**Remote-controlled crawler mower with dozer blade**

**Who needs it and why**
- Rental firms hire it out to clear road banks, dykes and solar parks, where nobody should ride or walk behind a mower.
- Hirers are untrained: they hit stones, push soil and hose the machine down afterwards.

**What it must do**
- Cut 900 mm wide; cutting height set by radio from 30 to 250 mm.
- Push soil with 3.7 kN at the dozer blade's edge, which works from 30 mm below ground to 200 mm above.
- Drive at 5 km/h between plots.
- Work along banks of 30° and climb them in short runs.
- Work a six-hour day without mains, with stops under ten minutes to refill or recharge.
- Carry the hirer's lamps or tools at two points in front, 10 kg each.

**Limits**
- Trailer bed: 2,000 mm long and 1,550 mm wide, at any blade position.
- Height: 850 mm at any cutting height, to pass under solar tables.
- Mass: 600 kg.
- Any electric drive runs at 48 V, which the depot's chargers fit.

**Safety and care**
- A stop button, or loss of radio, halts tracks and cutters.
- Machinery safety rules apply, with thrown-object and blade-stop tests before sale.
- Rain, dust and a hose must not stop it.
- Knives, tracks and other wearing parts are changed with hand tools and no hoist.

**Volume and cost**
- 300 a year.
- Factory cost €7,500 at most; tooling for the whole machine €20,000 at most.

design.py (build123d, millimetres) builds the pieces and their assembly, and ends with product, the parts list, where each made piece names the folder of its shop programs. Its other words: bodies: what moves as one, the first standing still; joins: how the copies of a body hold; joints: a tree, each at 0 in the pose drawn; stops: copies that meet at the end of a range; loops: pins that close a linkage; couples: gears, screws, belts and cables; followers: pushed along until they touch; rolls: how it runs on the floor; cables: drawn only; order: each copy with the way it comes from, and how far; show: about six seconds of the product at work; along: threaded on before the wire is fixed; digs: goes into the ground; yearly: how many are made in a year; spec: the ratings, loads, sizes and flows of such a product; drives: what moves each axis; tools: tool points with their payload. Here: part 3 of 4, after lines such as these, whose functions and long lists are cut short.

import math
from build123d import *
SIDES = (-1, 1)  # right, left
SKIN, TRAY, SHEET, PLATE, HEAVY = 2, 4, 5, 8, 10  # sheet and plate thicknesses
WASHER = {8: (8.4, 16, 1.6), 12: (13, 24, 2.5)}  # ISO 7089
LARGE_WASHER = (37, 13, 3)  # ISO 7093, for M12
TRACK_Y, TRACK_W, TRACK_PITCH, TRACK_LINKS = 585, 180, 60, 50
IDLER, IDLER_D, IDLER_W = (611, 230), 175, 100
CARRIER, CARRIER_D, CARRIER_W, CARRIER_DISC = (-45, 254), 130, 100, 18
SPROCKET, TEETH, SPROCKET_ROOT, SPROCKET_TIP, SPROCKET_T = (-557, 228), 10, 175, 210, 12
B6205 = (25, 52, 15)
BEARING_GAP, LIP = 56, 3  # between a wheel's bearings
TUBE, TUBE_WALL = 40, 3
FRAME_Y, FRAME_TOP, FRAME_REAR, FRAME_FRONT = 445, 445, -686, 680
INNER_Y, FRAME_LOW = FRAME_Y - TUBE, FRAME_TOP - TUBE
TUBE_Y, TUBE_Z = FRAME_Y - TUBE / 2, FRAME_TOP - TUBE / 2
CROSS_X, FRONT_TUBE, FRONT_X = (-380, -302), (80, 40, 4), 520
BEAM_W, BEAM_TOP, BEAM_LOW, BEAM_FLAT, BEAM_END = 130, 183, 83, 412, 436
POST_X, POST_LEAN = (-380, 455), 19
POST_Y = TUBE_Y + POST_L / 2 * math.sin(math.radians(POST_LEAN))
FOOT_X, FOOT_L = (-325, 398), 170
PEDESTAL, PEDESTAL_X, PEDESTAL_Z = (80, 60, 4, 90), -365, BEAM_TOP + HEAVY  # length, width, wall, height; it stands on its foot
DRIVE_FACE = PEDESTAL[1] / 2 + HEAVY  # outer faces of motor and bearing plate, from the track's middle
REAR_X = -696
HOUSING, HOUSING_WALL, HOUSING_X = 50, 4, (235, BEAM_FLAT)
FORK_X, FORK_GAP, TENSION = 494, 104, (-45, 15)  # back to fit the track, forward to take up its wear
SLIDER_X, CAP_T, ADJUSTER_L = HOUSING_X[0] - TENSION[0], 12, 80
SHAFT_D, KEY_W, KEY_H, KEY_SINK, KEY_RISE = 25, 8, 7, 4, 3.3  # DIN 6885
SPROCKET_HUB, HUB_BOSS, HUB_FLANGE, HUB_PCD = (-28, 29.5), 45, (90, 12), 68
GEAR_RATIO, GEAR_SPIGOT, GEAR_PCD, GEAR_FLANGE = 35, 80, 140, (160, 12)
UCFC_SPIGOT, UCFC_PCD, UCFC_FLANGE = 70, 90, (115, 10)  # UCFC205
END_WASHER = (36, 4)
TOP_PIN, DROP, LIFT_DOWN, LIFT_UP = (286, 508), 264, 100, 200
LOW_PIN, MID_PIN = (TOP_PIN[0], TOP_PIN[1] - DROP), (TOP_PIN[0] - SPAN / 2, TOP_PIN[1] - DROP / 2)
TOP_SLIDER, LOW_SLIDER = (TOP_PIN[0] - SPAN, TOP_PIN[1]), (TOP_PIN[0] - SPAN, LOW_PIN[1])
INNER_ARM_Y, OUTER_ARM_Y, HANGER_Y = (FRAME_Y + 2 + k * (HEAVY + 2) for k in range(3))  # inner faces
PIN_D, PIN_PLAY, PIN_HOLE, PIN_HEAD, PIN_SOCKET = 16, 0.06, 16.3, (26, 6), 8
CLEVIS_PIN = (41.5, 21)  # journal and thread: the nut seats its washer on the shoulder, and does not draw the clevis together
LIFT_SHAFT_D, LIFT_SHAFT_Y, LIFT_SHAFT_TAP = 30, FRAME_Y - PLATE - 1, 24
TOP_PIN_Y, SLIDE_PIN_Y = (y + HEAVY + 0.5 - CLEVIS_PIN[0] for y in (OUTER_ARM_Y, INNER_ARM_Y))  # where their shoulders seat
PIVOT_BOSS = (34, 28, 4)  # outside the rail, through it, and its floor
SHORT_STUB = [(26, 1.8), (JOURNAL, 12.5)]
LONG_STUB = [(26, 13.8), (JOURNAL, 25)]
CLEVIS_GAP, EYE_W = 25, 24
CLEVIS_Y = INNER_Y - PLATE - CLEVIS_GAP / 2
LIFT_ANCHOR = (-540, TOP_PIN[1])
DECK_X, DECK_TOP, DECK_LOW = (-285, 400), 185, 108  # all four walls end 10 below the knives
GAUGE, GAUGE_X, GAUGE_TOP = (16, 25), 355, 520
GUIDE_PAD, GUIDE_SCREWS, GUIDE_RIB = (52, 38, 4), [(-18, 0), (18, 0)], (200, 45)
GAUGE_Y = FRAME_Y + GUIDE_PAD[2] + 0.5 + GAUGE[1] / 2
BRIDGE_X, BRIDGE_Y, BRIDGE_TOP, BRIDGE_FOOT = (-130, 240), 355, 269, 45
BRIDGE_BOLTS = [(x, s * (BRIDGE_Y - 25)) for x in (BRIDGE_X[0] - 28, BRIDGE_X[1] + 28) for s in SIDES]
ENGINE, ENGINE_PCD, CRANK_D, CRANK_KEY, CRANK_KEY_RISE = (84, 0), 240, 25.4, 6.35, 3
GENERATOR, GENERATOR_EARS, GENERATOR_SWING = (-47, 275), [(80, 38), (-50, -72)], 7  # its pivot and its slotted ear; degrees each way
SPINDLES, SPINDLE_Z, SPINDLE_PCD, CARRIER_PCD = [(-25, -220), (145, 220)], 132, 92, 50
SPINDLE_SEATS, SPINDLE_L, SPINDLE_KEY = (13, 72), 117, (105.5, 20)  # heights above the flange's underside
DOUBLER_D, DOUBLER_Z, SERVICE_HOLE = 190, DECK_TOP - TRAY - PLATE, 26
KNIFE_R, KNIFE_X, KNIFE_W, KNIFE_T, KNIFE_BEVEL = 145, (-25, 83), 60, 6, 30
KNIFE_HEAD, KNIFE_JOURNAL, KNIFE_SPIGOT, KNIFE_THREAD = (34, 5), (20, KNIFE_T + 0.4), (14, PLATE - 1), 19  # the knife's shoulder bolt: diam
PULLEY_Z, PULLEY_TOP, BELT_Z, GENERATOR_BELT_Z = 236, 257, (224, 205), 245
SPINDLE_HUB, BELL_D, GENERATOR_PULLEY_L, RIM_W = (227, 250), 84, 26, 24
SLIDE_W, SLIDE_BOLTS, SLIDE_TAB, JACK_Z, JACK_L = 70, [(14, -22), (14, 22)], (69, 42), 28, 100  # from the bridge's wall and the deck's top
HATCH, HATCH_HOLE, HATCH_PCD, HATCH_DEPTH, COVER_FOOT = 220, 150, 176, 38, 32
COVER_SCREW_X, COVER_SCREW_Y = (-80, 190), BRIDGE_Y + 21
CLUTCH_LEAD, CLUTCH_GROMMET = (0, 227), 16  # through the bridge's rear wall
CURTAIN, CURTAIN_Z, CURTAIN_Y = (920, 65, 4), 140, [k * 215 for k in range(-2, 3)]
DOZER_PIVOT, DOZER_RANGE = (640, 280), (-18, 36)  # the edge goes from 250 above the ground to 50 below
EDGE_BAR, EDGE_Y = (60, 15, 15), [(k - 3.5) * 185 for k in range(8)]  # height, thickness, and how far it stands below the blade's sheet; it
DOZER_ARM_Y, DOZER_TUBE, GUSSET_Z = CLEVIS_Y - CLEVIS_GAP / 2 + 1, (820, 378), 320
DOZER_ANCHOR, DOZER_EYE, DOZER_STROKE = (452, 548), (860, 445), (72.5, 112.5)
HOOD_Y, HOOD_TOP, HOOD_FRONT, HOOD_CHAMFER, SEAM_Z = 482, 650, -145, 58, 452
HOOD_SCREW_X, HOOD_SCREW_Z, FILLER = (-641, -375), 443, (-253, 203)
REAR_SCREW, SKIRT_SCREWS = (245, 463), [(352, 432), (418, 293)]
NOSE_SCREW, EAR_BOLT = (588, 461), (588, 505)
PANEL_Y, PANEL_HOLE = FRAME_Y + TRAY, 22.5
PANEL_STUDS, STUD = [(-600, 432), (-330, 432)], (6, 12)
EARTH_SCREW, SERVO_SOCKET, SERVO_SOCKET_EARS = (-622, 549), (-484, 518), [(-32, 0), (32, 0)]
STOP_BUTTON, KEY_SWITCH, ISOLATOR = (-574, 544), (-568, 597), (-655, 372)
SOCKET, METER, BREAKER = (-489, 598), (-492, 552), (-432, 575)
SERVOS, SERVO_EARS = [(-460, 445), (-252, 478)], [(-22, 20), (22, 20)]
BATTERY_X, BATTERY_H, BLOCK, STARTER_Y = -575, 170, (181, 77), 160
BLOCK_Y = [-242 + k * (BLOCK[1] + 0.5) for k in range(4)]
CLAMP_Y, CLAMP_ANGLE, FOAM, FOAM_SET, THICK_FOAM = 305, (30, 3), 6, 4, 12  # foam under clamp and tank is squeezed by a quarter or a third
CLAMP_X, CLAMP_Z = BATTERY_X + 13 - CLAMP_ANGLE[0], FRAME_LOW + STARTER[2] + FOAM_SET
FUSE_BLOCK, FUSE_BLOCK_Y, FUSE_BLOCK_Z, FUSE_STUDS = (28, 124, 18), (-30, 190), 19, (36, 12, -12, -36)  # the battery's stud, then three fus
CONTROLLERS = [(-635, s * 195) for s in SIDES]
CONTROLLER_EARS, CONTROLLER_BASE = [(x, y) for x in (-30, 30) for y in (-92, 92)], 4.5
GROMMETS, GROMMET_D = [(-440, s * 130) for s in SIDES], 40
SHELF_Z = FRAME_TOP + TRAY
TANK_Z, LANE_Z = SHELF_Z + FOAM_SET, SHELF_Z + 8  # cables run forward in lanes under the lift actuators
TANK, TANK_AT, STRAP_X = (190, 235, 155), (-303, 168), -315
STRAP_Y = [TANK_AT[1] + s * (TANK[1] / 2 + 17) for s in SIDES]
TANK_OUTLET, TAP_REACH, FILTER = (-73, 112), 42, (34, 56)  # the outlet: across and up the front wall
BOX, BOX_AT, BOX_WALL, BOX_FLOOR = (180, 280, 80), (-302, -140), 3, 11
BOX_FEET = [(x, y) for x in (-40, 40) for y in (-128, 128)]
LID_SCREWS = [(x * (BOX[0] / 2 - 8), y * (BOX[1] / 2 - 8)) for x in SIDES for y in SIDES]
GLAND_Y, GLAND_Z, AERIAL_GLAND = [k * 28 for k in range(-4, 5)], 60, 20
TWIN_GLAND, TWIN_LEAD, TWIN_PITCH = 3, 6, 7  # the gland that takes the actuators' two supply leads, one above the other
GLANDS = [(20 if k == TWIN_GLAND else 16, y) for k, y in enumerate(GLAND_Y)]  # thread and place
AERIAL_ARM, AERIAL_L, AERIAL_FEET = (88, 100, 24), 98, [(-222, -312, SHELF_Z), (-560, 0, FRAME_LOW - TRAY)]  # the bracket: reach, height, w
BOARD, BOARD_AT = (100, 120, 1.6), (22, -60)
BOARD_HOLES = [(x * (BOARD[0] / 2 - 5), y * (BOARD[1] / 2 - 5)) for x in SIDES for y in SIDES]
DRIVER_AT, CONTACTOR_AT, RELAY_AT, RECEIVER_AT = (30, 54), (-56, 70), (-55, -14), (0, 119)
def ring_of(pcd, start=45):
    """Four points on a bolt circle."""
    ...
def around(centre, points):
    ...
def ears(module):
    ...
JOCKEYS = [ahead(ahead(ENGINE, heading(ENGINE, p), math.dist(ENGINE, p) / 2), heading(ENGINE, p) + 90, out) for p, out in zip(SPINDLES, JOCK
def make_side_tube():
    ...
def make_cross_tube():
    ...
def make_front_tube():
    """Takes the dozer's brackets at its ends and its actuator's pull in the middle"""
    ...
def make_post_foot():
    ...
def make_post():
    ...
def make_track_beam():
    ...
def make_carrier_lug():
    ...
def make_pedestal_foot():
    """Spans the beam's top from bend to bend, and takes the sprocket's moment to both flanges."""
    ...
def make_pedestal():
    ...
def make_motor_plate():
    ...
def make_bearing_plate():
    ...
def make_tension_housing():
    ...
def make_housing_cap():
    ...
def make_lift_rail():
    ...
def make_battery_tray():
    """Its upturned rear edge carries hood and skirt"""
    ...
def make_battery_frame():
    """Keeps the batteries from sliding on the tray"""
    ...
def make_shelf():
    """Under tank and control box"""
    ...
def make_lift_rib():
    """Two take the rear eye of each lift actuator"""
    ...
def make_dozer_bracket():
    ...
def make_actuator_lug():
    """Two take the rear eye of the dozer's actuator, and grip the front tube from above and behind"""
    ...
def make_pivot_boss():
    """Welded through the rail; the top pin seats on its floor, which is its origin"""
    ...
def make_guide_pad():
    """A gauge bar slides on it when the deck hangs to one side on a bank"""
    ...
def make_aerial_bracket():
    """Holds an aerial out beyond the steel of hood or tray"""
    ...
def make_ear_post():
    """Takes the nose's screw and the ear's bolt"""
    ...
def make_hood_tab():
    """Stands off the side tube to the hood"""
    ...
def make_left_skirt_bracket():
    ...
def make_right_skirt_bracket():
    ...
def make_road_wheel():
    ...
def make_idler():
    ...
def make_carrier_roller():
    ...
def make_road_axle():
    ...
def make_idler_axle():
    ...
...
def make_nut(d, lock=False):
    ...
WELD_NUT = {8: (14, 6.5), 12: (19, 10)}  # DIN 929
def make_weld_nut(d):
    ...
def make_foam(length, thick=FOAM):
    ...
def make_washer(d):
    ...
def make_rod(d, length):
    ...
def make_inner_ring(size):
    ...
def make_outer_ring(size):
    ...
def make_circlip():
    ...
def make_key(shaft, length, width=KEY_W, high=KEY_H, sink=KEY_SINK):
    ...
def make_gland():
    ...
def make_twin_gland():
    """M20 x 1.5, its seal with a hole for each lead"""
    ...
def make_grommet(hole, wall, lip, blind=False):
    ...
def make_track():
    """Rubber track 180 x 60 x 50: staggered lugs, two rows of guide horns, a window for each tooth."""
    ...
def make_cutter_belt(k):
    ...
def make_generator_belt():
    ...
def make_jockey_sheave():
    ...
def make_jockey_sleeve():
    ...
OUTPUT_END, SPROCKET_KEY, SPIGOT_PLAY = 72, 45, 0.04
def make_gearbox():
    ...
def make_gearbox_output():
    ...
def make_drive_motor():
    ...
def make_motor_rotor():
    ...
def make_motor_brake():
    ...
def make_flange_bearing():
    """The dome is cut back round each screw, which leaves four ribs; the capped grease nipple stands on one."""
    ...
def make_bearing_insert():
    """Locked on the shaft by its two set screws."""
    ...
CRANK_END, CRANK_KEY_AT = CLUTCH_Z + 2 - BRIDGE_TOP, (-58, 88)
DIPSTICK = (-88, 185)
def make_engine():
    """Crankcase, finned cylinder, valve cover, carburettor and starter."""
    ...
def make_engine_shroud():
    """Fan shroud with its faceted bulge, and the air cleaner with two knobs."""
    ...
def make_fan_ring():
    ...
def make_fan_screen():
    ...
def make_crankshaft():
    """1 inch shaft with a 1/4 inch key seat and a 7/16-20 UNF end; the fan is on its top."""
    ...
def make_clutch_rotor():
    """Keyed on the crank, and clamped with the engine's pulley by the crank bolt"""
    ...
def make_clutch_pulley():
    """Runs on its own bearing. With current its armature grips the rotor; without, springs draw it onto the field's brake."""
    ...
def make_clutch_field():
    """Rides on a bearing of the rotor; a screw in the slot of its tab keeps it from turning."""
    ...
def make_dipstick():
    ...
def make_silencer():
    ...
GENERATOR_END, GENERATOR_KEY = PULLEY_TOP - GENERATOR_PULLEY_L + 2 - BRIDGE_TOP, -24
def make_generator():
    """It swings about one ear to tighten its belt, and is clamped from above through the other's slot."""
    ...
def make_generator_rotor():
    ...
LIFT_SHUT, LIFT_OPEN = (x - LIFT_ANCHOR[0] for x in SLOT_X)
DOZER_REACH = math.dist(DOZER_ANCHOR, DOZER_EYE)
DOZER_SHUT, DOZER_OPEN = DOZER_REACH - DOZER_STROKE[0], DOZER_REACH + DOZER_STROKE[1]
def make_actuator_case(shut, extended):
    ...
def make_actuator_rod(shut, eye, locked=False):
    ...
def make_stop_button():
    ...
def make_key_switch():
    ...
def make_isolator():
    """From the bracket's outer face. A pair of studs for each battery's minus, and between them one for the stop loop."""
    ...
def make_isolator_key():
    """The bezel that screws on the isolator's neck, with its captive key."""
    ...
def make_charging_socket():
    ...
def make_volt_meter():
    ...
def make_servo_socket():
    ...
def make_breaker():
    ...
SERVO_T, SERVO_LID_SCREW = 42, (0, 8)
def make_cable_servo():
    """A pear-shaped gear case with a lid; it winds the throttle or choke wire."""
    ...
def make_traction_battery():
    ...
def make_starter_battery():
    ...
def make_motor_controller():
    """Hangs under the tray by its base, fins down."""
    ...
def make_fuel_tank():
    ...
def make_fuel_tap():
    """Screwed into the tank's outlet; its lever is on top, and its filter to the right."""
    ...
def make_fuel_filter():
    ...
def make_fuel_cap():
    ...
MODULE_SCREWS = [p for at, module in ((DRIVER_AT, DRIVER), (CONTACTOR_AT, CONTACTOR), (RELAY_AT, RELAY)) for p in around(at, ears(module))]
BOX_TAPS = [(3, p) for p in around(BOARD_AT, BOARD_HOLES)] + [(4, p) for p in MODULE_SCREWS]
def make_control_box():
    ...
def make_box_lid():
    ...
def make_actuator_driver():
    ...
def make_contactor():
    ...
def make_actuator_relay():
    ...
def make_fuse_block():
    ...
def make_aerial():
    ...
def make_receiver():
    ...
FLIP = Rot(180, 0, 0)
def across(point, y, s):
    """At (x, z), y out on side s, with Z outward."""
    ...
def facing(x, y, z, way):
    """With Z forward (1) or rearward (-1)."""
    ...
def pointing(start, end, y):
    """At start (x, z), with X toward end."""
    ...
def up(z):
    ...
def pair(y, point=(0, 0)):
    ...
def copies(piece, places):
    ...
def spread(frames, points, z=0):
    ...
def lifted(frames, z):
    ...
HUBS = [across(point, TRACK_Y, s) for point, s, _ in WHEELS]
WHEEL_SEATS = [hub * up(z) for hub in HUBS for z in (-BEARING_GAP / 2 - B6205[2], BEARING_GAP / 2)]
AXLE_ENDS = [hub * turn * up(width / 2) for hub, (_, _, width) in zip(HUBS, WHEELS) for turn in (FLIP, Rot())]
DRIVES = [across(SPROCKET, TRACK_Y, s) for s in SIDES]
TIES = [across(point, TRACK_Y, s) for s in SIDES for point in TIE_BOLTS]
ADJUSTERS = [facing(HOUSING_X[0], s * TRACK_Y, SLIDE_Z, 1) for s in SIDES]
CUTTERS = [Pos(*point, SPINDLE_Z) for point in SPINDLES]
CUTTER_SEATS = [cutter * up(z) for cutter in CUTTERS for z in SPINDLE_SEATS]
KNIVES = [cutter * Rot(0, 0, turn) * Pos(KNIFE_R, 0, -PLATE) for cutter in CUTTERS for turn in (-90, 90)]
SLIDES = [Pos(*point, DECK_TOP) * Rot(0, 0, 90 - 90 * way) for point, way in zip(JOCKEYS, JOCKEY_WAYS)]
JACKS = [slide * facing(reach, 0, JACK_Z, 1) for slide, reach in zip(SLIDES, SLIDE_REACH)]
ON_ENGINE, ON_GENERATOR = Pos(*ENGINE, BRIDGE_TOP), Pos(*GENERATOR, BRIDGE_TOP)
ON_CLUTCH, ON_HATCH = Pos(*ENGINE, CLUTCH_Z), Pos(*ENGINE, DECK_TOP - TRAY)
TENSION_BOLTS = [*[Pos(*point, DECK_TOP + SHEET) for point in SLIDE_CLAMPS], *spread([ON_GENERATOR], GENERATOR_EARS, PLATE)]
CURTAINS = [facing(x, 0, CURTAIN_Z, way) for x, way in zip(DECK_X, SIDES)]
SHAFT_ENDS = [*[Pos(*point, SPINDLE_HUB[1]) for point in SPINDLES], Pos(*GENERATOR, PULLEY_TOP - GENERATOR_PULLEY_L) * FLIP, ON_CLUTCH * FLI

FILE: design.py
BUSHES = [across(point, y, s) for point, y in ((TOP_SLIDER, INNER_ARM_Y), (TOP_PIN, OUTER_ARM_Y), (MID_PIN, OUTER_ARM_Y), (LOW_PIN, HANGER_Y), (DOZER_PIVOT, DOZER_ARM_Y),
                                               (TOP_SLIDER, LIFT_SHAFT_Y + 0.5)) for s in SIDES]
CLEVISES = [*[across(point, CLEVIS_Y, s) for point in (LIFT_ANCHOR, DOZER_PIVOT) for s in SIDES], across(DOZER_ANCHOR, 0, -1), across(DOZER_EYE, 0, -1)]
CLEVIS_FACE = CLEVIS_GAP / 2 + PLATE
PIVOT_BOSSES = [across(TOP_PIN, TOP_PIN_Y, s) for s in SIDES]
PINS = [*[clevis * FLIP * up(-CLEVIS_FACE) for clevis in CLEVISES], *PIVOT_BOSSES, *[across(TOP_SLIDER, SLIDE_PIN_Y, s) for s in SIDES]]
PIN_WASHERS = [*lifted(CLEVISES, CLEVIS_FACE), *[boss * FLIP * up(PIVOT_BOSS[2]) for boss in PIVOT_BOSSES]]
GUIDE_PADS = [across((GAUGE_X, TUBE_Z), FRAME_Y, s) for s in SIDES]
LUG_Y = [CLEVIS_Y + k * (CLEVIS_GAP + PLATE) / 2 for k in SIDES]
LIFT_TURNS = [(-1, Rot()), (1, FLIP)]  # both motors lie inboard
ON_PANEL = across((0, 0), PANEL_Y, -1)
IN_BOX = Pos(*BOX_AT, SHELF_Z)
HOOD_SCREWS = [*[across((x, HOOD_SCREW_Z), HOOD_Y, s) for s in SIDES for x in HOOD_SCREW_X], *[facing(REAR_X, s * y, z, -1) for y, z in (REAR_SCREW, *SKIRT_SCREWS) for s in SIDES]]
HOOD_NUTS = [screw * FLIP * up(SKIN + wall) for screw, wall in zip(HOOD_SCREWS, [SHEET] * 4 + [TRAY] * 4 + [SHEET] * 2)]
GUARD_SCREWS = [*[Pos(x, s * COVER_SCREW_Y, DECK_TOP + SKIN) for s in SIDES for x in COVER_SCREW_X], *spread([ON_HATCH * FLIP], ring_of(HATCH_PCD, -90), SKIN)]
GUARD_NUTS = [screw * FLIP * up(SKIN + TRAY) for screw in GUARD_SCREWS]
LONG_FEET = [across(LOW_PIN, INNER_ARM_Y + HEAVY, s) for s in SIDES]
SHORT_FEET = [across(point, y + HEAVY, s) for point, y in ((MID_PIN, INNER_ARM_Y), (LOW_SLIDER, OUTER_ARM_Y)) for s in SIDES]
FUSE_BLOCKS = [Location(Plane((CLAMP_X + CLAMP_ANGLE[1], y, CLAMP_Z + FUSE_BLOCK_Z), x_dir=(0, 0, -1), z_dir=(1, 0, 0))) for y in FUSE_BLOCK_Y]
AERIAL_BRACKETS = [Pos(*foot) * Rot(0, turn, 0) for foot, turn in zip(AERIAL_FEET, (0, 180))]
AERIALS = spread(AERIAL_BRACKETS, [(AERIAL_ARM[0], 0)], AERIAL_ARM[1])
ON_TAP = facing(TANK_AT[0] + TANK[0] / 2, TANK_AT[1] + TANK_OUTLET[0], TANK_Z + TANK_OUTLET[1], 1)
ON_ISOLATOR = across(ISOLATOR, FRAME_Y, 1)
ON_EDGE = Location(EDGE_SEAT)
EDGE_BOLTS = spread([ON_EDGE * FLIP], [(y, 0) for y in EDGE_Y], SHEET)
# each weld stud's foot, with Z along it, and the thickness that its nut clamps
STUDS = {
    "Panel": ([across(point, FRAME_Y, -1) for point in PANEL_STUDS], TRAY),
    "Strap": ([Pos(STRAP_X, y, SHELF_Z) for y in STRAP_Y], SKIN),
    "Controller": (spread([Pos(*point, FRAME_LOW - TRAY) * FLIP for point in CONTROLLERS], CONTROLLER_EARS), CONTROLLER_BASE),
}

if __name__ == "__main__":
    assembly = Compound(children=[
        *copies(make_side_tube(), [facing(FRAME_REAR, s * TUBE_Y, TUBE_Z, 1) * Rot(0, 0, 90 - 90 * s) for s in SIDES]),  # Side tube
        *copies(make_cross_tube(), [across((x, TUBE_Z), -INNER_Y, 1) for x in CROSS_X]),  # Cross tube
        across((FRONT_X, TUBE_Z), -INNER_Y, 1) * make_front_tube(),  # Front tube-1
        *copies(make_post(), [Pos(x, s * POST_Y, (FRAME_LOW + BEAM_TOP) / 2) * Rot(0, 0, 90 - 90 * s) * Rot(POST_LEAN, 0, 0) for s in SIDES for x in POST_X]),  # Post
        *copies(make_post_foot(), [facing(x - FOOT_L / 2, s * (TRACK_Y - (BEAM_W + TUBE) / 2), BEAM_TOP - TUBE / 2, 1) for s in SIDES for x in FOOT_X]),  # Post foot
        *copies(make_track_beam(), pair(TRACK_Y)),  # Track beam
        *copies(make_carrier_lug(), [Pos(CARRIER[0], s * (TRACK_Y + k * (BEAM_W + PLATE) / 2), CARRIER[1]) for s in SIDES for k in SIDES]),  # Carrier lug
        *copies(make_pedestal_foot(), [Pos(-BEAM_FLAT, s * TRACK_Y, BEAM_TOP + HEAVY / 2) * Rot(90 - 90 * s, 0, 0) for s in SIDES]),  # Pedestal foot
        *copies(make_pedestal(), pair(TRACK_Y, (PEDESTAL_X, PEDESTAL_Z))),  # Pedestal
        *copies(make_motor_plate(), pair(TRACK_Y - DRIVE_FACE + HEAVY / 2, SPROCKET)),  # Motor plate
        *copies(make_bearing_plate(), pair(TRACK_Y + DRIVE_FACE - HEAVY / 2, SPROCKET)),  # Bearing plate
        *copies(make_bolt(12, 100), lifted(TIES, DRIVE_FACE)),  # Tie bolt
        *copies(make_nut(12, True), [tie * FLIP * up(DRIVE_FACE) for tie in TIES]),  # Tie nut
        *copies(make_tension_housing(), ADJUSTERS),  # Tension housing
        *copies(make_housing_cap(), lifted(ADJUSTERS, -CAP_T)),  # Housing cap
        *copies(make_lift_rail(), pair(FRAME_Y - PLATE / 2)),  # Lift rail
        *copies(make_pivot_boss(), PIVOT_BOSSES),  # Pivot boss
        *copies(make_guide_pad(), GUIDE_PADS),  # Guide pad
        *copies(make_pan_screw(5, 10), spread(GUIDE_PADS, GUIDE_SCREWS, GUIDE_PAD[2])),  # Pad screw
        make_battery_tray(),  # Battery tray-1
        Pos(BATTERY_X, 0, FRAME_LOW) * make_battery_frame(),  # Battery frame-1
        up(FRAME_TOP) * make_shelf(),  # Shelf-1
        *copies(make_lift_rib(), [Pos(0, s * y, 0) for s in SIDES for y in LUG_Y]),  # Lift rib
        *copies(make_dozer_bracket(), [Pos(0, s * y, 0) for s in SIDES for y in LUG_Y]),  # Dozer bracket
        *copies(make_actuator_lug(), pair(CLEVIS_FACE - PLATE / 2)),  # Actuator lug
        *copies(make_ear_post(), pair(FRAME_Y - PLATE / 2)),  # Ear post
        *copies(make_hood_tab(), [Pos(x, s * FRAME_Y, HOOD_SCREW_Z) * Rot(0, 0, 90 - 90 * s) for s in SIDES for x in HOOD_SCREW_X]),  # Hood tab
        make_right_skirt_bracket(),  # Right skirt bracket-1
        make_left_skirt_bracket(),  # Left skirt bracket-1
        *copies(make_weld_nut(8), HOOD_NUTS),  # Hood nut
        *copies(make_weld_nut(12), [across(EAR_BOLT, FRAME_Y - PLATE, s) * FLIP for s in SIDES]),  # Ear nut
        *copies(make_rod(*STUD), [foot * FLIP for feet, _ in STUDS.values() for foot in feet]),  # Weld stud
        *copies(make_nut(6, True), [foot * up(grip) for feet, grip in STUDS.values() for foot in feet]),  # Stud nut

        *copies(make_track(), pair(TRACK_Y)),  # Track
        *copies(make_road_wheel(), HUBS[:8]),  # Road wheel
        *copies(make_idler(), HUBS[8:10]),  # Idler
        *copies(make_carrier_roller(), HUBS[10:]),  # Carrier roller
        *copies(make_road_axle(), HUBS[:8]),  # Road axle
        *copies(make_idler_axle(), HUBS[8:10]),  # Idler axle
        *copies(make_carrier_axle(), HUBS[10:]),  # Carrier axle
        *copies(make_inner_ring(B6205), WHEEL_SEATS),  # Wheel bearing inner
        *copies(make_outer_ring(B6205), WHEEL_SEATS),  # Wheel bearing outer
        *copies(make_circlip(), lifted(HUBS, BEARING_GAP / 2 + B6205[2])),  # Wheel circlip
        *copies(make_ring(*LARGE_WASHER), AXLE_ENDS),  # Axle washer
        *copies(make_bolt(12, 25), lifted(AXLE_ENDS, LARGE_WASHER[2])),  # Axle bolt
        *copies(make_fork_cheek(), [Pos(IDLER[0], s * (TRACK_Y + k * (FORK_GAP + PLATE) / 2), IDLER[1]) for s in SIDES for k in SIDES]),  # Fork cheek
        *copies(make_fork_web(), [facing(FORK_X, s * TRACK_Y, IDLER[1], 1) for s in SIDES]),  # Fork web
        *copies(make_slider(), lifted(ADJUSTERS, SLIDER_X - HOUSING_X[0])),  # Slider
        *copies(make_slider_plug(), lifted(ADJUSTERS, SLIDER_X - HOUSING_X[0])),  # Slider plug
        *copies(make_bolt(16, ADJUSTER_L), [place * FLIP * up(ADJUSTER_L + HOUSING_X[0] - SLIDER_X) for place in ADJUSTERS]),  # Adjuster
        *copies(make_nut(16), [place * FLIP * up(CAP_T) for place in ADJUSTERS]),  # Adjuster lock nut

        *copies(make_sprocket(), DRIVES),  # Sprocket
        *copies(make_sprocket_hub(), DRIVES),  # Sprocket hub
        *copies(make_bolt(10, 25), spread(DRIVES, ring_of(HUB_PCD), SPROCKET_T / 2)),  # Sprocket bolt
        *copies(make_key(SHAFT_D, SPROCKET_KEY), DRIVES),  # Sprocket key
        *copies(make_gearbox(), DRIVES),  # Gearbox
        *copies(make_gearbox_output(), DRIVES),  # Gearbox output
        *copies(make_drive_motor(), DRIVES),  # Drive motor
        *copies(make_motor_rotor(), DRIVES),  # Motor rotor
        *copies(make_motor_brake(), DRIVES),  # Motor brake
        *copies(make_cap_screw(8, 20), spread([drive * FLIP for drive in DRIVES], ring_of(GEAR_PCD), DRIVE_FACE + GEAR_FLANGE[1])),  # Gearbox screw
        *copies(make_hub_spacer(), lifted(DRIVES, SPROCKET_HUB[1])),  # Hub spacer
        *copies(make_flange_bearing(), [drive * Rot(0, 0, 90 + 90 * s) for drive, s in zip(DRIVES, SIDES)]),  # Flange bearing
        *copies(make_bearing_insert(), DRIVES),  # Flange bearing ring
        *copies(make_cap_screw(10, 20), spread(DRIVES, ring_of(UCFC_PCD), DRIVE_FACE + UCFC_FLANGE[1])),  # Flange screw

        across(TOP_SLIDER, 0, 1) * make_lift_shaft(),  # Lift shaft-1
        *copies(make_actuator_case(LIFT_SHUT, LIFT_OPEN), [Pos(LIFT_ANCHOR[0], s * CLEVIS_Y, LIFT_ANCHOR[1]) * turn for s, turn in LIFT_TURNS]),  # Lift actuator
        *copies(make_actuator_rod(LIFT_SHUT, LIFT_SHAFT_D + 0.1, True), pair(CLEVIS_Y, TOP_SLIDER)),  # Lift actuator rod
        *copies(make_rod(6, 10), lifted(pair(CLEVIS_Y, TOP_SLIDER), LIFT_SHAFT_D / 2 + 10)),  # Eye set screw
        *copies(make_inner_arm(), [pointing(TOP_SLIDER, LOW_PIN, s * (INNER_ARM_Y + HEAVY / 2)) * Rot(90, 0, 0) for s in SIDES]),  # Inner arm
        *copies(make_outer_arm(), [pointing(TOP_PIN, LOW_SLIDER, s * (OUTER_ARM_Y + HEAVY / 2)) * Rot(90, 0, 0) for s in SIDES]),  # Outer arm
        *copies(make_bush(), BUSHES),  # Bush
        *copies(make_long_stub(), LONG_FEET),  # Long stub
        *copies(make_short_stub(), SHORT_FEET),  # Short stub
        *copies(make_button_screw(16), [*lifted(LONG_FEET, LONG_STUB[-1][1]), *lifted(SHORT_FEET, SHORT_STUB[-1][1])]),  # Pivot screw
        *copies(make_pivot_spacer(), [across(DOZER_PIVOT, DOZER_ARM_Y + HEAVY + 0.5, s) for s in SIDES]),  # Pivot spacer
        *copies(make_clevis_pin(), PINS),  # Clevis pin
        *copies(make_washer(12), PIN_WASHERS),  # Clevis washer
        *copies(make_nut(12, True), lifted(PIN_WASHERS, WASHER[12][2])),  # Clevis nut

        make_deck(),  # Deck-1
        *copies(make_hanger(), pair(HANGER_Y + HEAVY / 2)),  # Hanger
        *copies(make_gauge_bar(), pair(GAUGE_Y, (GAUGE_X, DECK_TOP))),  # Gauge bar
        *copies(make_guide_rib(), [Pos(GAUGE_X, s * (HANGER_Y - TRAY), DECK_TOP - TRAY) * Rot(0, 0, 90 - 90 * s) for s in SIDES]),  # Guide rib

        *copies(make_spindle_doubler(), [Pos(*point, DOUBLER_Z) for point in SPINDLES]),  # Spindle doubler
        *copies(make_curtain(), CURTAINS),  # Curtain
        *copies(make_curtain_strip(), lifted(CURTAINS, CURTAIN[2])),  # Curtain strip
        *copies(make_bolt(6, 20), spread(CURTAINS, [(y, 0) for y in CURTAIN_Y], CURTAIN[2] + TRAY)),  # Curtain screw
        *copies(make_nut(6, True), spread([curtain * FLIP for curtain in CURTAINS], [(y, 0) for y in CURTAIN_Y], TRAY)),  # Curtain nut
        ON_HATCH * up(-HATCH_DEPTH) * make_belt_hatch(),  # Belt hatch-1
        *copies(make_belt_cover(), [Pos(sum(BRIDGE_X) / 2, s * (BRIDGE_Y + 1), DECK_TOP) * Rot(0, 0, 90 - 90 * s) for s in SIDES]),  # Belt cover
        *copies(make_weld_nut(8), GUARD_NUTS),  # Guard nut
        *copies(make_bolt(8, 12), GUARD_SCREWS[:-1]),  # Guard screw
        GUARD_SCREWS[-1] * make_bolt(8, 25),  # Clutch stop screw-1
        *copies(make_spindle_housing(), CUTTERS),  # Spindle housing
        *copies(make_cap_screw(8, 20), spread([Pos(*point, DOUBLER_Z) * FLIP for point in SPINDLES], ring_of(SPINDLE_PCD), PLATE)),  # Housing bolt
        *copies(make_spindle(), CUTTERS),  # Spindle
        *copies(make_inner_ring(B6205), CUTTER_SEATS),  # Spindle bearing inner
        *copies(make_outer_ring(B6205), CUTTER_SEATS),  # Spindle bearing outer
        *copies(make_circlip(), lifted(CUTTERS, SPINDLE_SEATS[1] + B6205[2])),  # Spindle circlip
        *copies(make_bearing_spacer(), lifted(CUTTERS, SPINDLE_SEATS[0] + B6205[2])),  # Bearing spacer
        *copies(make_pulley_spacer(), lifted(CUTTERS, SPINDLE_SEATS[1] + B6205[2])),  # Pulley spacer
        Pos(*SPINDLES[0], SPINDLE_HUB[0]) * make_right_spindle_pulley(),  # Right spindle pulley-1
        Pos(*SPINDLES[1], SPINDLE_HUB[0]) * make_left_spindle_pulley(),  # Left spindle pulley-1
        *copies(make_end_washer(), SHAFT_ENDS),  # End washer
        *copies(make_bolt(10, 20), lifted(SHAFT_ENDS[:3], END_WASHER[1])),  # End bolt
        *copies(make_key(SHAFT_D, SPINDLE_KEY[1]), [*lifted(CUTTERS, SPINDLE_KEY[0]), ON_GENERATOR * up(GENERATOR_KEY)]),  # Pulley key
        *copies(make_knife_carrier(), CUTTERS),  # Knife carrier
        *copies(make_bolt(8, 16), spread([cutter * FLIP for cutter in CUTTERS], ring_of(CARRIER_PCD), PLATE)),  # Carrier bolt
        *copies(make_knife(), lifted(KNIVES, -(KNIFE_T + KNIFE_JOURNAL[1]) / 2)),  # Knife
        *copies(make_knife_bolt(), [knife * up(KNIFE_SPIGOT[1]) * FLIP for knife in KNIVES]),  # Knife bolt
        *copies(make_nut(12, True), lifted(KNIVES, PLATE)),  # Knife nut
        SLIDES[0] * make_right_jockey_slide(),  # Right jockey slide-1
        SLIDES[1] * make_left_jockey_slide(),  # Left jockey slide-1
        SLIDES[0] * up(SHEET) * make_tall_jockey_post(),  # Tall jockey post-1
        SLIDES[1] * up(SHEET) * make_low_jockey_post(),  # Low jockey post-1
        *copies(make_jockey_sheave(), [Pos(*point, z) for point, z in zip(JOCKEYS, BELT_Z)]),  # Jockey sheave
        *copies(make_jockey_sleeve(), [Pos(*point, z) for point, z in zip(JOCKEYS, BELT_Z)]),  # Jockey sleeve
        *copies(make_bolt(8, JACK_L), lifted(JACKS, JACK_L)),  # Jack screw
        *copies(make_nut(8), lifted(JACKS, SLIDE_TAB[0])),  # Jack nut
        *copies(make_nut(10, True), [Pos(*point, z + RIM_W / 2) for point, z in zip(JOCKEYS, BELT_Z)]),  # Jockey nut
        up(BELT_Z[0]) * make_cutter_belt(0),  # Right cutter belt-1
        up(BELT_Z[1]) * make_cutter_belt(1),  # Left cutter belt-1
        up(GENERATOR_BELT_Z) * make_generator_belt(),  # Generator belt-1
        make_engine_bridge(),  # Engine bridge-1
        *copies(make_grommet(SERVICE_HOLE, SHEET, 1.5, True), [Pos(*point, BRIDGE_TOP - SHEET) for point in SPINDLES]),  # Service plug
        facing(BRIDGE_X[0], *CLUTCH_LEAD, -1) * make_grommet(CLUTCH_GROMMET, SHEET, 1.5),  # Clutch grommet-1
        *copies(make_bolt(10, 25), [Pos(*point, DECK_TOP + SHEET) for point in BRIDGE_BOLTS]),  # Bridge bolt
        *copies(make_nut(10, True), [Pos(*point, DECK_TOP - TRAY) * FLIP for point in BRIDGE_BOLTS]),  # Bridge nut
        ON_ENGINE * make_engine(),  # Engine-1
        ON_ENGINE * make_crankshaft(),  # Crankshaft-1
        ON_ENGINE * make_engine_shroud(),  # Engine shroud-1
        ON_ENGINE * make_fan_ring(),  # Fan ring-1
        ON_ENGINE * make_fan_screen(),  # Fan screen-1
        ON_ENGINE * Pos(*DIPSTICK) * make_dipstick(),  # Dipstick-1
        ON_ENGINE * make_silencer(),  # Silencer-1
        *copies(make_bolt(10, 25), spread([ON_ENGINE * FLIP], ring_of(ENGINE_PCD), SHEET)),  # Engine bolt
        ON_ENGINE * up(CRANK_KEY_AT[0]) * make_key(CRANK_D, CRANK_KEY_AT[1], CRANK_KEY, CRANK_KEY, 3.6),  # Engine key-1
        Pos(*ENGINE, PULLEY_Z) * make_engine_pulley(),  # Engine pulley-1
        ON_CLUTCH * make_clutch_rotor(),  # Clutch rotor-1
        ON_CLUTCH * make_clutch_pulley(),  # Clutch pulley-1
        ON_CLUTCH * make_clutch_field(),  # Clutch field-1
        SHAFT_ENDS[3] * up(END_WASHER[1]) * make_bolt(11.11, 31.75),  # Crank bolt-1
        ON_GENERATOR * make_generator(),  # Generator-1
        ON_GENERATOR * make_generator_rotor(),  # Generator rotor-1
        Pos(*GENERATOR, PULLEY_TOP - GENERATOR_PULLEY_L) * make_generator_pulley(),  # Generator pulley-1
        *copies(make_washer(8), TENSION_BOLTS),  # Tension washer
        *copies(make_bolt(8, 20), lifted(TENSION_BOLTS, WASHER[8][2])),  # Tension bolt
        *copies(make_weld_nut(8), [bolt * FLIP * up(grip) for bolt, grip in zip(TENSION_BOLTS, [SHEET + TRAY] * 4 + [PLATE + SHEET] * 2)]),  # Tension nut

        make_dozer_blade(),  # Dozer blade-1
        ON_EDGE * make_dozer_edge(),  # Dozer edge-1
        *copies(make_bolt(10, 20), EDGE_BOLTS),  # Edge bolt
        *copies(make_dozer_arm(), pair(DOZER_ARM_Y + HEAVY / 2)),  # Dozer arm
        *copies(make_dozer_rib(), pair(CLEVIS_FACE - PLATE / 2)),  # Dozer rib
        across(DOZER_TUBE, -DOZER_ARM_Y, 1) * make_dozer_tube(),  # Dozer tube-1
        *copies(make_dozer_gusset(), [Pos(GUSSET_X, s * (DOZER_ARM_Y + HEAVY), GUSSET_Z - SHEET / 2) * Rot(90 - 90 * s, 0, 0) for s in SIDES]),  # Dozer gusset
        pointing(DOZER_ANCHOR, DOZER_EYE, 0) * make_actuator_case(DOZER_SHUT, DOZER_OPEN),  # Dozer actuator-1
        pointing(DOZER_ANCHOR, DOZER_EYE, 0) * Pos(DOZER_REACH, 0, 0) * make_actuator_rod(DOZER_SHUT, PIN_D),  # Dozer actuator rod-1

        make_rear_hood(),  # Rear hood-1
        make_rear_skirt(),  # Rear skirt-1
        make_nose(),  # Nose-1
        *copies(make_bolt(8, 16), HOOD_SCREWS),  # Hood screw
        *copies(make_bolt(8, 20), [across(NOSE_SCREW, FRAME_Y + SKIN + PLATE, s) for s in SIDES]),  # Nose screw
        *copies(make_ear(), pair(FRAME_Y + SKIN + PLATE / 2, EAR_BOLT)),  # Ear
        *copies(make_washer(12), [across(EAR_BOLT, FRAME_Y + SKIN + PLATE, s) for s in SIDES]),  # Ear washer
        *copies(make_bolt(12, 35), [across(EAR_BOLT, FRAME_Y + SKIN + PLATE + WASHER[12][2], s) for s in SIDES]),  # Ear bolt

        Pos(0, TRAY / 2 - PANEL_Y, 0) * make_switch_panel(),  # Switch panel-1
        ON_PANEL * Pos(*STOP_BUTTON) * make_stop_button(),  # Stop button-1
        ON_PANEL * Pos(*KEY_SWITCH) * make_key_switch(),  # Key switch-1
        ON_ISOLATOR * make_isolator(),  # Isolator-1
        ON_ISOLATOR * make_isolator_key(),  # Isolator key-1
        ON_PANEL * Pos(*EARTH_SCREW) * make_pan_screw(6, 16),  # Earth screw-1
        ON_PANEL * Pos(*EARTH_SCREW, -TRAY) * FLIP * make_nut(6, True),  # Earth nut-1
        *copies(make_nut(22), [place * FLIP for place in spread([ON_PANEL], [STOP_BUTTON, KEY_SWITCH], -TRAY)]),  # Switch nut
        ON_PANEL * Pos(*SOCKET) * make_charging_socket(),  # Charging socket-1
        ON_PANEL * Pos(*METER) * make_volt_meter(),  # Volt meter-1
        ON_PANEL * Pos(*BREAKER) * make_breaker(),  # Breaker-1
        ON_PANEL * Pos(*SERVO_SOCKET) * make_servo_socket(),  # Servo socket-1
        *copies(make_pan_screw(4, 8), spread([ON_PANEL], INSTRUMENT_SCREWS, 3)),  # Instrument screw
        *copies(make_cable_servo(), spread([ON_PANEL], SERVOS)),  # Cable servo
        *copies(make_pan_screw(5, 12), [place * FLIP for place in spread(spread([ON_PANEL], SERVOS), SERVO_EARS, -TRAY)]),  # Servo screw
        *copies(make_pan_screw(4, 8), spread(spread([ON_PANEL], SERVOS), [SERVO_LID_SCREW], SERVO_T)),  # Servo lid screw
        *copies(make_traction_battery(), [Pos(BATTERY_X, y, FRAME_LOW) for y in BLOCK_Y]),  # Traction battery
        Pos(BATTERY_X, STARTER_Y, FRAME_LOW) * make_starter_battery(),  # Starter battery-1
        Pos(CLAMP_X, 0, CLAMP_Z) * make_battery_clamp(),  # Battery clamp-1
        Pos(CLAMP_X + CLAMP_ANGLE[0] / 2, sum(BLOCK_Y) / 4, CLAMP_Z - THICK_FOAM) * make_foam(300, THICK_FOAM),  # Battery foam-1
        Pos(CLAMP_X + CLAMP_ANGLE[0] / 2, STARTER_Y, CLAMP_Z - FOAM) * make_foam(190),  # Starter foam-1
        FUSE_BLOCKS[0] * make_fuse_block(),  # Traction fuses-1
        FUSE_BLOCKS[1] * make_fuse_block(),  # Starter fuses-1
        *copies(make_pan_screw(4, 12), spread(FUSE_BLOCKS, ears(FUSE_BLOCK), 3)),  # Fuse screw
        *copies(make_nut(4, True), spread([fuses * FLIP for fuses in FUSE_BLOCKS], ears(FUSE_BLOCK), CLAMP_ANGLE[1])),  # Fuse nut
        *copies(make_rod(8, 220), pair(CLAMP_Y, (BATTERY_X, CLAMP_Z + 20))),  # Clamp rod
        *copies(make_nut(8, True), [*[place * FLIP for place in pair(CLAMP_Y, (BATTERY_X, FRAME_LOW - TRAY))], *pair(CLAMP_Y, (BATTERY_X, CLAMP_Z + CLAMP_ANGLE[1]))]),  # Clamp nut
        *copies(make_motor_controller(), [Pos(*point, FRAME_LOW - TRAY) for point in CONTROLLERS]),  # Motor controller
        *copies(make_grommet(GROMMET_D, TRAY, 3), [Pos(*point, FRAME_LOW - TRAY) for point in GROMMETS]),  # Grommet
        *copies(make_foam(190), [Pos(TANK_AT[0] + s * 55, TANK_AT[1], SHELF_Z) for s in SIDES]),  # Tank foam
        Pos(*TANK_AT, TANK_Z) * make_fuel_tank(),  # Fuel tank-1
        Pos(*FILLER, TANK_Z + TANK[2] + 26) * make_fuel_cap(),  # Fuel cap-1
        Pos(STRAP_X, TANK_AT[1], SHELF_Z) * make_tank_strap(),  # Tank strap-1
        ON_TAP * make_fuel_tap(),  # Fuel tap-1
        ON_TAP * Pos(-22, 0, TAP_REACH) * Rot(0, -90, 0) * make_fuel_filter(),  # Fuel filter-1
        IN_BOX * make_control_box(),  # Control box-1
        *copies(make_pan_screw(5, 12), spread([IN_BOX * FLIP], BOX_FEET, TRAY)),  # Box screw
        IN_BOX * up(BOX[2]) * make_box_lid(),  # Box lid-1
        *copies(make_pan_screw(4, 20), spread([IN_BOX], LID_SCREWS, BOX[2] + 10)),  # Lid screw
        *copies(make_gland(), [*[IN_BOX * facing(-BOX[0] / 2, y, GLAND_Z, -1) for d, y in GLANDS if d == 16], IN_BOX * across((AERIAL_GLAND, GLAND_Z), BOX[1] / 2, -1)]),  # Gland
        IN_BOX * facing(-BOX[0] / 2, GLAND_Y[TWIN_GLAND], GLAND_Z, -1) * make_twin_gland(),  # Twin gland-1
        IN_BOX * Pos(*BOARD_AT, BOX_FLOOR) * make_control_board(),  # Control board-1
        *copies(make_pan_screw(3, 8), spread([IN_BOX], around(BOARD_AT, BOARD_HOLES), BOX_FLOOR + BOARD[2])),  # Board screw
        IN_BOX * Pos(*DRIVER_AT, BOX_FLOOR) * make_actuator_driver(),  # Actuator driver-1
        IN_BOX * Pos(*CONTACTOR_AT, BOX_FLOOR) * make_contactor(),  # Contactor-1
        IN_BOX * Pos(*RELAY_AT, BOX_FLOOR) * make_actuator_relay(),  # Actuator relay-1
        *copies(make_pan_screw(4, 10), spread([IN_BOX], MODULE_SCREWS, BOX_FLOOR + 3)),  # Module screw
        IN_BOX * Pos(*RECEIVER_AT, BOX_WALL) * make_receiver(),  # Receiver-1
        *copies(make_aerial_bracket(), AERIAL_BRACKETS),  # Aerial bracket
        *copies(make_aerial(), AERIALS),  # Aerial
        *copies(make_nut(6, True), [aerial * FLIP * up(TRAY) for aerial in AERIALS]),  # Aerial nut
    ])


# ---------------------------------------------------------------- the product

UP, DOWN, FRONT, BACK, LEFT, RIGHT = [0, 0, 1], [0, 0, -1], [1, 0, 0], [-1, 0, 0], [0, 1, 0], [0, -1, 0]
HANDS = [(1, "right", RIGHT, LEFT), (2, "left", LEFT, RIGHT)]  # number, name, outward, inward
BLACK, RED, ZINC, GOLD = "black paint", "#d3122b paint", "zinc steel", "#c9b583 paint"
S235, S355, DC01, C45, ALLOY = "mild steel S235", "structural steel S355", "steel DC01", "steel C45", "alloy steel 42CrMo4"
IRON, RACE = "cast iron", "bearing steel 100Cr6"


def one(name, k=1):
    return f"{name}-{k}"


def some(name, count, lot=1):
    """The copies of the given lot, when they come so many to a lot."""
    return [one(name, (lot - 1) * count + k + 1) for k in range(count)]


def each(k, *names):
    return [one(name, k) for name in names]


def studs(name, wanted):
    """The weld studs, or their nuts, that serve one use."""
    return [one(name, k) for k, use in enumerate([use for use, (feet, _) in STUDS.items() for _ in feet], 1) if use == wanted]


def made(material, finish, *names, **more):
    return {name: {"folder": name.lower().replace(" ", "_"), "material": material, "finish": finish, **more} for name in names}


def standard(size, *names, **more):
    return {name: {"bought": size, **more} for name in names}


def unit(title, parts):
    """The parts of a bought unit: name, then material, finish, grams and any threads."""
    return {name: {"bought": title, "material": material, "finish": finish, "grams": grams, **({"threads": threads} if threads else {})}
            for name, (material, finish, grams, *threads) in parts.items()}


def thread(d, start, end, male=False, pitch=None):
    return {"male": male, "d": d, "pitch": pitch or {3: 0.5, 4: 0.7, 5: 0.8, 6: 1, 8: 1.25, 10: 1.5, 12: 1.75, 16: 2}[d], "from": list(start), "to": list(end)}


def taps(d, points, start, end):
    return [thread(d, (*point, start), (*point, end)) for point in points]


def put(what, way=None, travel=60):
    return {"put": [what] if isinstance(what, str) else what, **({"from": way, "travel": travel} if way else {})}


def group(name, *steps):
    return {"group": name, "steps": list(steps)}


def hinge(name, on, at, axis, moves=None, **more):
    return {"name": name, "type": "hinge", "on": on, "moves": moves or name, "at": list(at), "axis": axis, **more}


def xz(point, y=0):
    return [point[0], y, point[1]]


ENGINE_UNIT = "petrol engine 608 cc 13.4 kW at 3600 rpm, vertical shaft, with 12 V starter, charging coil and fuel pump"
GEARMOTOR = "planetary gearbox 35:1 with brushless interior-magnet motor 48 V 800 W at 3000 rpm, 5300 rpm at most, Hall sensors and spring brake"
ACTUATOR = "linear actuator 48 V 4 A 12000 N 5 mm/s, self-locking screw"
NECK = thread(22, (0, 0, 0), (0, 0, -14), True, 1.5)
PIECES = {
    **made(S235, BLACK, "Cross tube", "Front tube", "Post", "Post foot", "Track beam", "Carrier lug", "Pedestal", "Motor plate", "Bearing plate", "Tension housing", "Battery tray",
           "Battery frame", "Shelf", "Lift rib", "Dozer bracket", "Ear post", "Hood tab", "Right skirt bracket", "Left skirt bracket", "Aerial bracket", "Fork cheek", "Fork web", "Slider",
           "Slider plug", "Deck", "Hanger", "Guide rib", "Curtain strip", "Engine bridge", "Dozer rib", "Dozer tube", "Dozer gusset", "Ear", "Switch panel", "Battery clamp", "Side tube",
           "Spindle doubler", "Right jockey slide", "Left jockey slide", "Pedestal foot"),
    **made(S235, BLACK, "Housing cap", threads=taps(16, [(0, 0)], 0, CAP_T)),
    **made(S355, BLACK, "Dozer blade", "Dozer edge", "Dozer arm", "Actuator lug", "Knife carrier", "Lift rail", "Pivot boss", "Inner arm", "Outer arm", "Long stub", "Short stub", "Gauge bar",
           "Tall jockey post", "Low jockey post"),
    **made(DC01, RED, "Rear hood", "Rear skirt", "Nose"),
    **made(DC01, BLACK, "Tank strap", "Belt cover", "Belt hatch"),
    **made(IRON, "grey paint", "Road wheel"),
    **made(IRON, BLACK, "Idler", "Carrier roller"),
    **made(C45, BLACK, "Sprocket"),
    **made(C45, ZINC, "Road axle", "Idler axle", "Carrier axle", "Sprocket hub", "Spindle", "Spindle housing", "Right spindle pulley", "Left spindle pulley", "Engine pulley",
           "Generator pulley"),
    **made(C45, BLACK, "Lift shaft", threads=[thread(12, (0, 0, s * SLIDE_PIN_Y), (0, 0, s * (SLIDE_PIN_Y - LIFT_SHAFT_TAP))) for s in SIDES]),
    **made(ALLOY, ZINC, "Clevis pin", threads=[thread(12, (0, 0, -RELIEF_M12[1]), (0, 0, -CLEVIS_PIN[1]), True)]),
    **made(ALLOY, "blackened steel", "Knife bolt", threads=[thread(12, (0, 0, -RELIEF_M12[1]), (0, 0, -KNIFE_THREAD), True)]),
    **made(S235, ZINC, "End washer", "Hub spacer", "Pivot spacer", "Bearing spacer", "Pulley spacer"),
    **made("acetal (POM)", "black plastic", "Guide pad"),
    **made("phosphor bronze", "bronze", "Bush"),
    **made("spring steel", "blackened steel", "Knife"),
    **made("rubber NR", "black rubber", "Curtain"),
    **made("FR4", "green plastic", "Control board"),
    **unit("ball bearing 6205-2RS", {"Wheel bearing inner": (RACE, "steel", 48), "Wheel bearing outer": (RACE, "steel", 80)}),
    **unit("ball bearing 6205-2RS C3", {"Spindle bearing inner": (RACE, "steel", 48), "Spindle bearing outer": (RACE, "steel", 80)}),
    **standard("circlip DIN 472 52 x 2", "Wheel circlip", "Spindle circlip", material="spring steel", finish="blackened steel", flexible=True),
    **standard("ISO4017 M12x25", "Axle bolt", finish=GOLD),
    **standard("large washer ISO 7093 M12", "Axle washer", material=S235, finish=GOLD),
    **standard("ISO7089 M12", "Ear washer", "Clevis washer", finish=GOLD),
    **standard("ISO4017 M12x100", "Tie bolt", finish="blackened steel"),
    **standard("ISO4017 M12x35", "Ear bolt", finish=GOLD),
    **standard("ISO7040 M12", "Tie nut", "Clevis nut"),
    **standard("lock nut ISO 7040 M12, class 10", "Knife nut", material=C45, finish=ZINC, threads=taps(12, [(0, 0)], 0, HEXAGON[12][3])),
    **standard(f"ISO4017 M16x{ADJUSTER_L}", "Adjuster", finish=GOLD),
    **standard("ISO4035 M16", "Adjuster lock nut", finish=GOLD),
    **standard("ISO4017 M8x16", "Carrier bolt", "Hood screw", finish="blackened steel"),
    **standard("flanged button head screw ISO 7380-2 M10 x 16", "Pivot screw", material=ALLOY, finish=ZINC, threads=[thread(10, (0, 0, 0), (0, 0, -16), True)]),
    **{name: {"bought": f"weld nut DIN 929 M{d}", "material": S235, "finish": BLACK, "threads": taps(d, [(0, 0)], 0, WELD_NUT[d][1])}
       for name, d in (("Hood nut", 8), ("Guard nut", 8), ("Tension nut", 8), ("Ear nut", 12))},
    **standard("weld stud ISO 13918 M6 x 12", "Weld stud", material=S235, finish=BLACK, threads=[thread(6, (0, 0, 0), (0, 0, -STUD[1]), True)]),
    **standard("ISO7040 M6", "Stud nut", "Curtain nut", "Earth nut", "Aerial nut"),
    **standard("ISO10511 M4", "Fuse nut"),
    **standard("self-adhesive foam strip NBR 25 x 6, 190 long", "Tank foam", "Starter foam", material="foam", finish="black rubber"),
    **standard("self-adhesive foam strip NBR 25 x 12, 300 long", "Battery foam", material="foam", finish="black rubber"),
    **standard("ISO4017 M10x20", "End bolt", "Edge bolt"),
    **standard("ISO4017 M10x25", "Sprocket bolt", "Bridge bolt", "Engine bolt"),
    **standard("ISO4762 M10x20", "Flange screw", finish="blackened steel"),
    **standard("ISO7040 M10", "Jockey nut", "Bridge nut"),
    **standard("ISO4762 M8x20", "Gearbox screw", "Housing bolt"),
    **standard("ISO4017 M8x12", "Guard screw", finish="blackened steel"),
    **standard("ISO4017 M8x20", "Tension bolt", "Nose screw"),
    **standard("ISO4017 M8x25", "Clutch stop screw"),
    **standard(f"ISO4017 M8x{JACK_L}", "Jack screw"),
    **standard("ISO4032 M8", "Jack nut"),
    **standard("ISO7089 M8", "Tension washer"),
    **standard("ROD M8x220", "Clamp rod"),
    **standard("ISO7040 M8", "Clamp nut"),
    **standard("ISO4017 M6x20", "Curtain screw"),
    **standard("ISO4026 M6x10", "Eye set screw"),
    **standard("ISO7045 M6x16", "Earth screw"),
    **standard("ISO7045 M5x12", "Servo screw", "Box screw"),
    **standard("ISO7045 M5x10", "Pad screw", finish="blackened steel"),
    **standard("ISO7045 M4x8", "Instrument screw", "Servo lid screw"),
    **standard("ISO7045 M4x10", "Module screw"),
    **standard("ISO7045 M4x12", "Fuse screw"),
    **standard("ISO7045 M4x20", "Lid screw"),
    **standard("ISO7045 M3x8", "Board screw"),
    **standard("GLAND M16", "Gland"),
    **unit("cable gland M20 x 1.5 IP68 with a seal for 2 x 6 mm", {"Twin gland": ("PA6", "black plastic", 12, thread(20, (0, 0, 0), (0, 0, -8), True, 1.5))}),
    **standard("hexagon bolt 7/16-20 UNF x 1 1/4", "Crank bolt", material=C45, finish=ZINC, threads=[thread(11.11, (0, 0, 0), (0, 0, -31.75), True, 1.27)]),
    **standard("panel nut M22 x 1.5", "Switch nut", material="brass C360", finish="nickel", threads=[thread(22, (0, 0, 0), (0, 0, 5), pitch=1.5)]),
    **standard("parallel key DIN 6885 A 8 x 7 x 45", "Sprocket key", material=C45, finish="steel"),
    **standard("parallel key DIN 6885 A 8 x 7 x 20", "Pulley key", material=C45, finish="steel"),
    **standard("parallel key 1/4 x 1/4 inch x 88", "Engine key", material=C45, finish="steel"),
    **standard(f"rubber grommet for a {GROMMET_D} hole", "Grommet", material="rubber EPDM", finish="black rubber"),
    **standard(f"rubber grommet for a {CLUTCH_GROMMET} hole", "Clutch grommet", material="rubber EPDM", finish="black rubber"),
    **standard(f"blind rubber grommet for a {SERVICE_HOLE} hole", "Service plug", material="rubber EPDM", finish="black rubber"),
    **unit(f"rubber track {TRACK_W} x {TRACK_PITCH} x {TRACK_LINKS} links, steel cords and core bars", {"Track": ("rubber NR", "#3a3e45 rubber", 22000)}),
    **unit("cogged V belt BX 34", {"Right cutter belt": ("rubber CR", "black rubber", 170)}),
    **unit("cogged V belt BX 33", {"Left cutter belt": ("rubber CR", "black rubber", 165)}),
    **unit("cogged V belt AX 35", {"Generator belt": ("rubber CR", "black rubber", 100)}),
    **unit("V idler pulley 100 with sealed ball bearing", {"Jockey sheave": (DC01, ZINC, 380), "Jockey sleeve": (C45, ZINC, 70)}),
    **unit("flange bearing UCFC205", {"Flange bearing": (IRON, "#1f5c3f paint", 850), "Flange bearing ring": (RACE, "steel", 130)}),
    **unit(GEARMOTOR, {"Gearbox": (IRON, BLACK, 5200), "Gearbox output": (C45, "steel", 1600),
                       "Drive motor": ("aluminium A380", BLACK, 4600), "Motor rotor": (C45, "steel", 2000), "Motor brake": (S235, BLACK, 1600)}),
    **unit(ENGINE_UNIT, {"Engine": ("aluminium A380", "#5c6066 paint", 24500, *taps(10, ring_of(ENGINE_PCD), 0, 22)),
                         "Crankshaft": ("ductile iron", "dark grey paint", 11500, thread(11.11, (0, 0, CRANK_END), (0, 0, CRANK_END + 30), pitch=1.27)),
                         "Engine shroud": ("PA6-GF30", "#26282c plastic", 2600), "Fan ring": ("PA6", "#d8342c plastic", 110), "Fan screen": ("PA6", "#4a4d52 plastic", 120),
                         "Dipstick": ("PA6", "#e8c930 plastic", 120), "Silencer": (DC01, "dark grey paint", 3000)}),
    **unit("electric PTO clutch and blade brake 12 V 4 A 140 N m, 1 inch bore, two B grooves", {"Clutch rotor": (S235, ZINC, 1200), "Clutch pulley": (S235, ZINC, 2000),
                                                                                                "Clutch field": (S235, BLACK, 1300)}),
    **unit("permanent-magnet generator 48 V 2500 W with rectifier and regulator", {"Generator": ("aluminium A380", "grey paint", 6500),
                                                                                   "Generator rotor": (C45, "steel", 3000, *taps(10, [(0, 0)], GENERATOR_END, GENERATOR_END + 20))}),
    **unit(f"{ACTUATOR}, Hall sensor, end switches set to a stroke of 168, rod eye 30", {
        "Lift actuator": ("aluminium 6063-T6", "dark grey paint", 4300), "Lift actuator rod": ("stainless steel 304", "chrome", 1100, *taps(6, [(0, 0)], LIFT_SHAFT_D / 2 + 8, LIFT_SHAFT_D / 2))}),
    **unit(f"{ACTUATOR}, end switches, stroke {sum(DOZER_STROKE):.0f}", {"Dozer actuator": ("aluminium 6063-T6", "dark grey paint", 4300), "Dozer actuator rod": ("stainless steel 304", "chrome", 1000)}),
    **unit("lead-acid battery 12 V 20 Ah, 6-DZF-20", {"Traction battery": ("ABS", "dark grey plastic", 6900)}),
    **unit("lead-acid starter battery 12 V 55 Ah, LB2", {"Starter battery": ("PP", "black plastic", 14500)}),
    **unit("brushless motor controller 48 V 60 A with field weakening and brake output, potted", {"Motor controller": ("aluminium 6063-T6", "aluminium", 850)}),
    **unit("three-channel reversing motor driver 48 V 3 x 8 A with overload cut-outs, two channels kept in step by Hall sensors", {"Actuator driver": ("aluminium 6063-T6", "aluminium", 220)}),
    **unit("DC contactor 48 V 100 A, coil 12 V", {"Contactor": ("PBT-GF30 V0", "black plastic", 230)}),
    **unit("relay 48 V DC 30 A, normally open, coil 12 V", {"Actuator relay": ("PBT-GF30 V0", "black plastic", 60)}),
    **unit("fuse block 58 V with fuses 100 A, 60 A and 20 A", {"Traction fuses": ("PBT-GF30 V0", "black plastic", 160)}),
    **unit("fuse block 32 V with fuses 150 A and 10 A", {"Starter fuses": ("PBT-GF30 V0", "black plastic", 160)}),
    **unit("radio receiver 2.4 GHz 5 V, 10 channels, S.BUS, two aerial sockets, 500 m", {"Receiver": ("ABS", "black plastic", 18)}),
    **unit("whip aerial 2.4 GHz 2 dBi on an M6 stud, with coaxial lead", {"Aerial": ("TPU", "black plastic", 25, thread(6, (0, 0, 0), (0, 0, -14), True))}),
    **unit("emergency stop button 22 mm, two normally closed contacts 10 A", {"Stop button": ("PA6", "#e0182c plastic", 90, NECK)}),
    **unit("key switch 22 mm 12 V 15 A", {"Key switch": ("zinc", "dark grey paint", 70, NECK)}),
    **unit("two-pole battery isolator switch 48 V 200 A with auxiliary contact 10 A", {"Isolator": ("PA6-GF30", "black plastic", 260, thread(22, (0, 0, 0), (0, 0, 12), True, 1.5))}),
    **unit("bezel M22 x 1.5 with captive key, for the isolator", {"Isolator key": ("PA6-GF30", "black plastic", 60, thread(22, (0, 0, 0), (0, 0, 13), pitch=1.5))}),
    **unit("charging socket 48 V 10 A with cap", {"Charging socket": ("PA6", "dark grey plastic", 30)}),
    **unit("volt meter 48 V, sealed to IP66 front and back", {"Volt meter": ("ABS", "#55666e plastic", 35)}),
    **unit("circuit breaker 48 V DC 15 A, 1P+N, sealed to IP66 front and back", {"Breaker": ("PA6 V0", "white plastic", 100)}),
    **unit("cable servo 12 V 2 A for throttle or choke", {"Cable servo": ("aluminium A380", "#5a5b5e paint", 380, *taps(5, SERVO_EARS, 0, 10), *taps(4, [SERVO_LID_SCREW], SERVO_T, SERVO_T - 10))}),
    **unit("sealed panel socket 12 V 10 A for two three-pin plugs", {"Servo socket": ("PA6", "black plastic", 25)}),
    **unit("fuel tank 6 l with vented cap and floor pick-up", {"Fuel tank": ("HDPE", "black plastic", 650, thread(14, (TANK[0] / 2, *TANK_OUTLET), (TANK[0] / 2 - 11, *TANK_OUTLET), pitch=1.5)),
                                                              "Fuel cap": ("HDPE", "dark grey plastic", 50)}),
    **unit("fuel tap M14 x 1.5 with filter", {"Fuel tap": ("zinc", "dark grey paint", 90, thread(14, (0, 0, 0), (0, 0, -10), True, 1.5)), "Fuel filter": ("PA6", "white plastic", 20)}),
    **unit("enclosure IP66 280 x 180 x 90 with clear gasketed lid", {
        "Control box": ("aluminium A380", "grey paint", 1050, *[t for d, p in BOX_TAPS for t in taps(d, [p], BOX_FLOOR, BOX_FLOOR - 8)], *taps(4, LID_SCREWS, BOX[2], BOX[2] - 16),
                        *taps(5, BOX_FEET, 0, BOX_FLOOR - 1),
                        *[thread(d, (-BOX[0] / 2, y, GLAND_Z), (BOX_WALL - BOX[0] / 2, y, GLAND_Z), pitch=1.5) for d, y in GLANDS],
                        thread(16, (AERIAL_GLAND, -BOX[1] / 2, GLAND_Z), (AERIAL_GLAND, BOX_WALL - BOX[1] / 2, GLAND_Z), pitch=1.5)),
        "Box lid": ("PC", "clear", 290)}),
}

WHEEL_COPIES = some("Road wheel", 8) + some("Idler", 2) + some("Carrier roller", 2)
AXLE_COPIES = some("Road axle", 8) + some("Idler axle", 2) + some("Carrier axle", 2)
WHEEL_NAMES = [*[f"{hand} road wheel {k}" for _, hand, *_ in HANDS for k in (4, 3, 2, 1)], *[f"{hand} {kind}" for kind in ("idler", "carrier roller") for _, hand, *_ in HANDS]]
SIDE_TUBES, SKIRT_BRACKETS = some("Side tube", 2), ["Right skirt bracket-1", "Left skirt bracket-1"]
CUTTER_DRIVES = [(f"{hand} jockey slide-1", f"{height} jockey post-1", f"{hand} cutter belt-1", f"{hand} spindle pulley-1") for hand, height in (("Right", "Tall"), ("Left", "Low"))]
ENGINE_PARTS = each(1, "Engine", "Engine shroud", "Fan ring", "Fan screen", "Dipstick", "Silencer")
GEARMOTOR_PARTS = ("Gearbox", "Gearbox output", "Drive motor", "Motor rotor", "Motor brake")

BODIES = {
    "frame": SIDE_TUBES,
    "lift shaft": ["Lift shaft-1", *some("Lift actuator rod", 2), *some("Eye set screw", 2), *some("Clevis pin", 2, 5), *some("Bush", 2, 6)],
    "deck": [*each(1, "Deck", "Engine bridge", "Generator", "Generator belt", "Belt hatch", "Clutch field", "Clutch stop screw", "Clutch grommet"), *ENGINE_PARTS,
             *[c for parts in CUTTER_DRIVES for c in parts[:3]], *some("Bush", 2, 4),
             *[c for name, count in {"Hanger": 2, "Gauge bar": 2, "Guide rib": 2, "Curtain": 2, "Curtain strip": 2, "Curtain screw": 10, "Curtain nut": 10, "Belt cover": 2, "Guard nut": 8,
                                     "Guard screw": 7, "Spindle doubler": 2, "Spindle housing": 2, "Housing bolt": 8, "Spindle bearing outer": 4, "Spindle circlip": 2, "Jockey sleeve": 2,
                                     "Jockey nut": 2, "Jack screw": 2, "Jack nut": 2, "Tension washer": 6, "Tension bolt": 6, "Tension nut": 6, "Bridge bolt": 4, "Bridge nut": 4,
                                     "Engine bolt": 4, "Service plug": 2}.items() for c in some(name, count)]],
    "crank": [*each(1, "Crankshaft", "Engine key", "Engine pulley", "Clutch rotor", "Clutch pulley", "Crank bolt"), "End washer-4"],
    "generator": [*each(1, "Generator rotor", "Generator pulley"), *each(3, "Pulley key", "End washer", "End bolt")],
    "dozer": ["Dozer blade-1", "Dozer edge-1", "Dozer tube-1", *some("Edge bolt", len(EDGE_Y)), *some("Dozer arm", 2), *some("Dozer rib", 2), *some("Dozer gusset", 2), *some("Bush", 2, 5), *each(6, "Clevis pin", "Clevis washer", "Clevis nut")],
    "dozer actuator": ["Dozer actuator-1"],
    "dozer rod": ["Dozer actuator rod-1"],
}
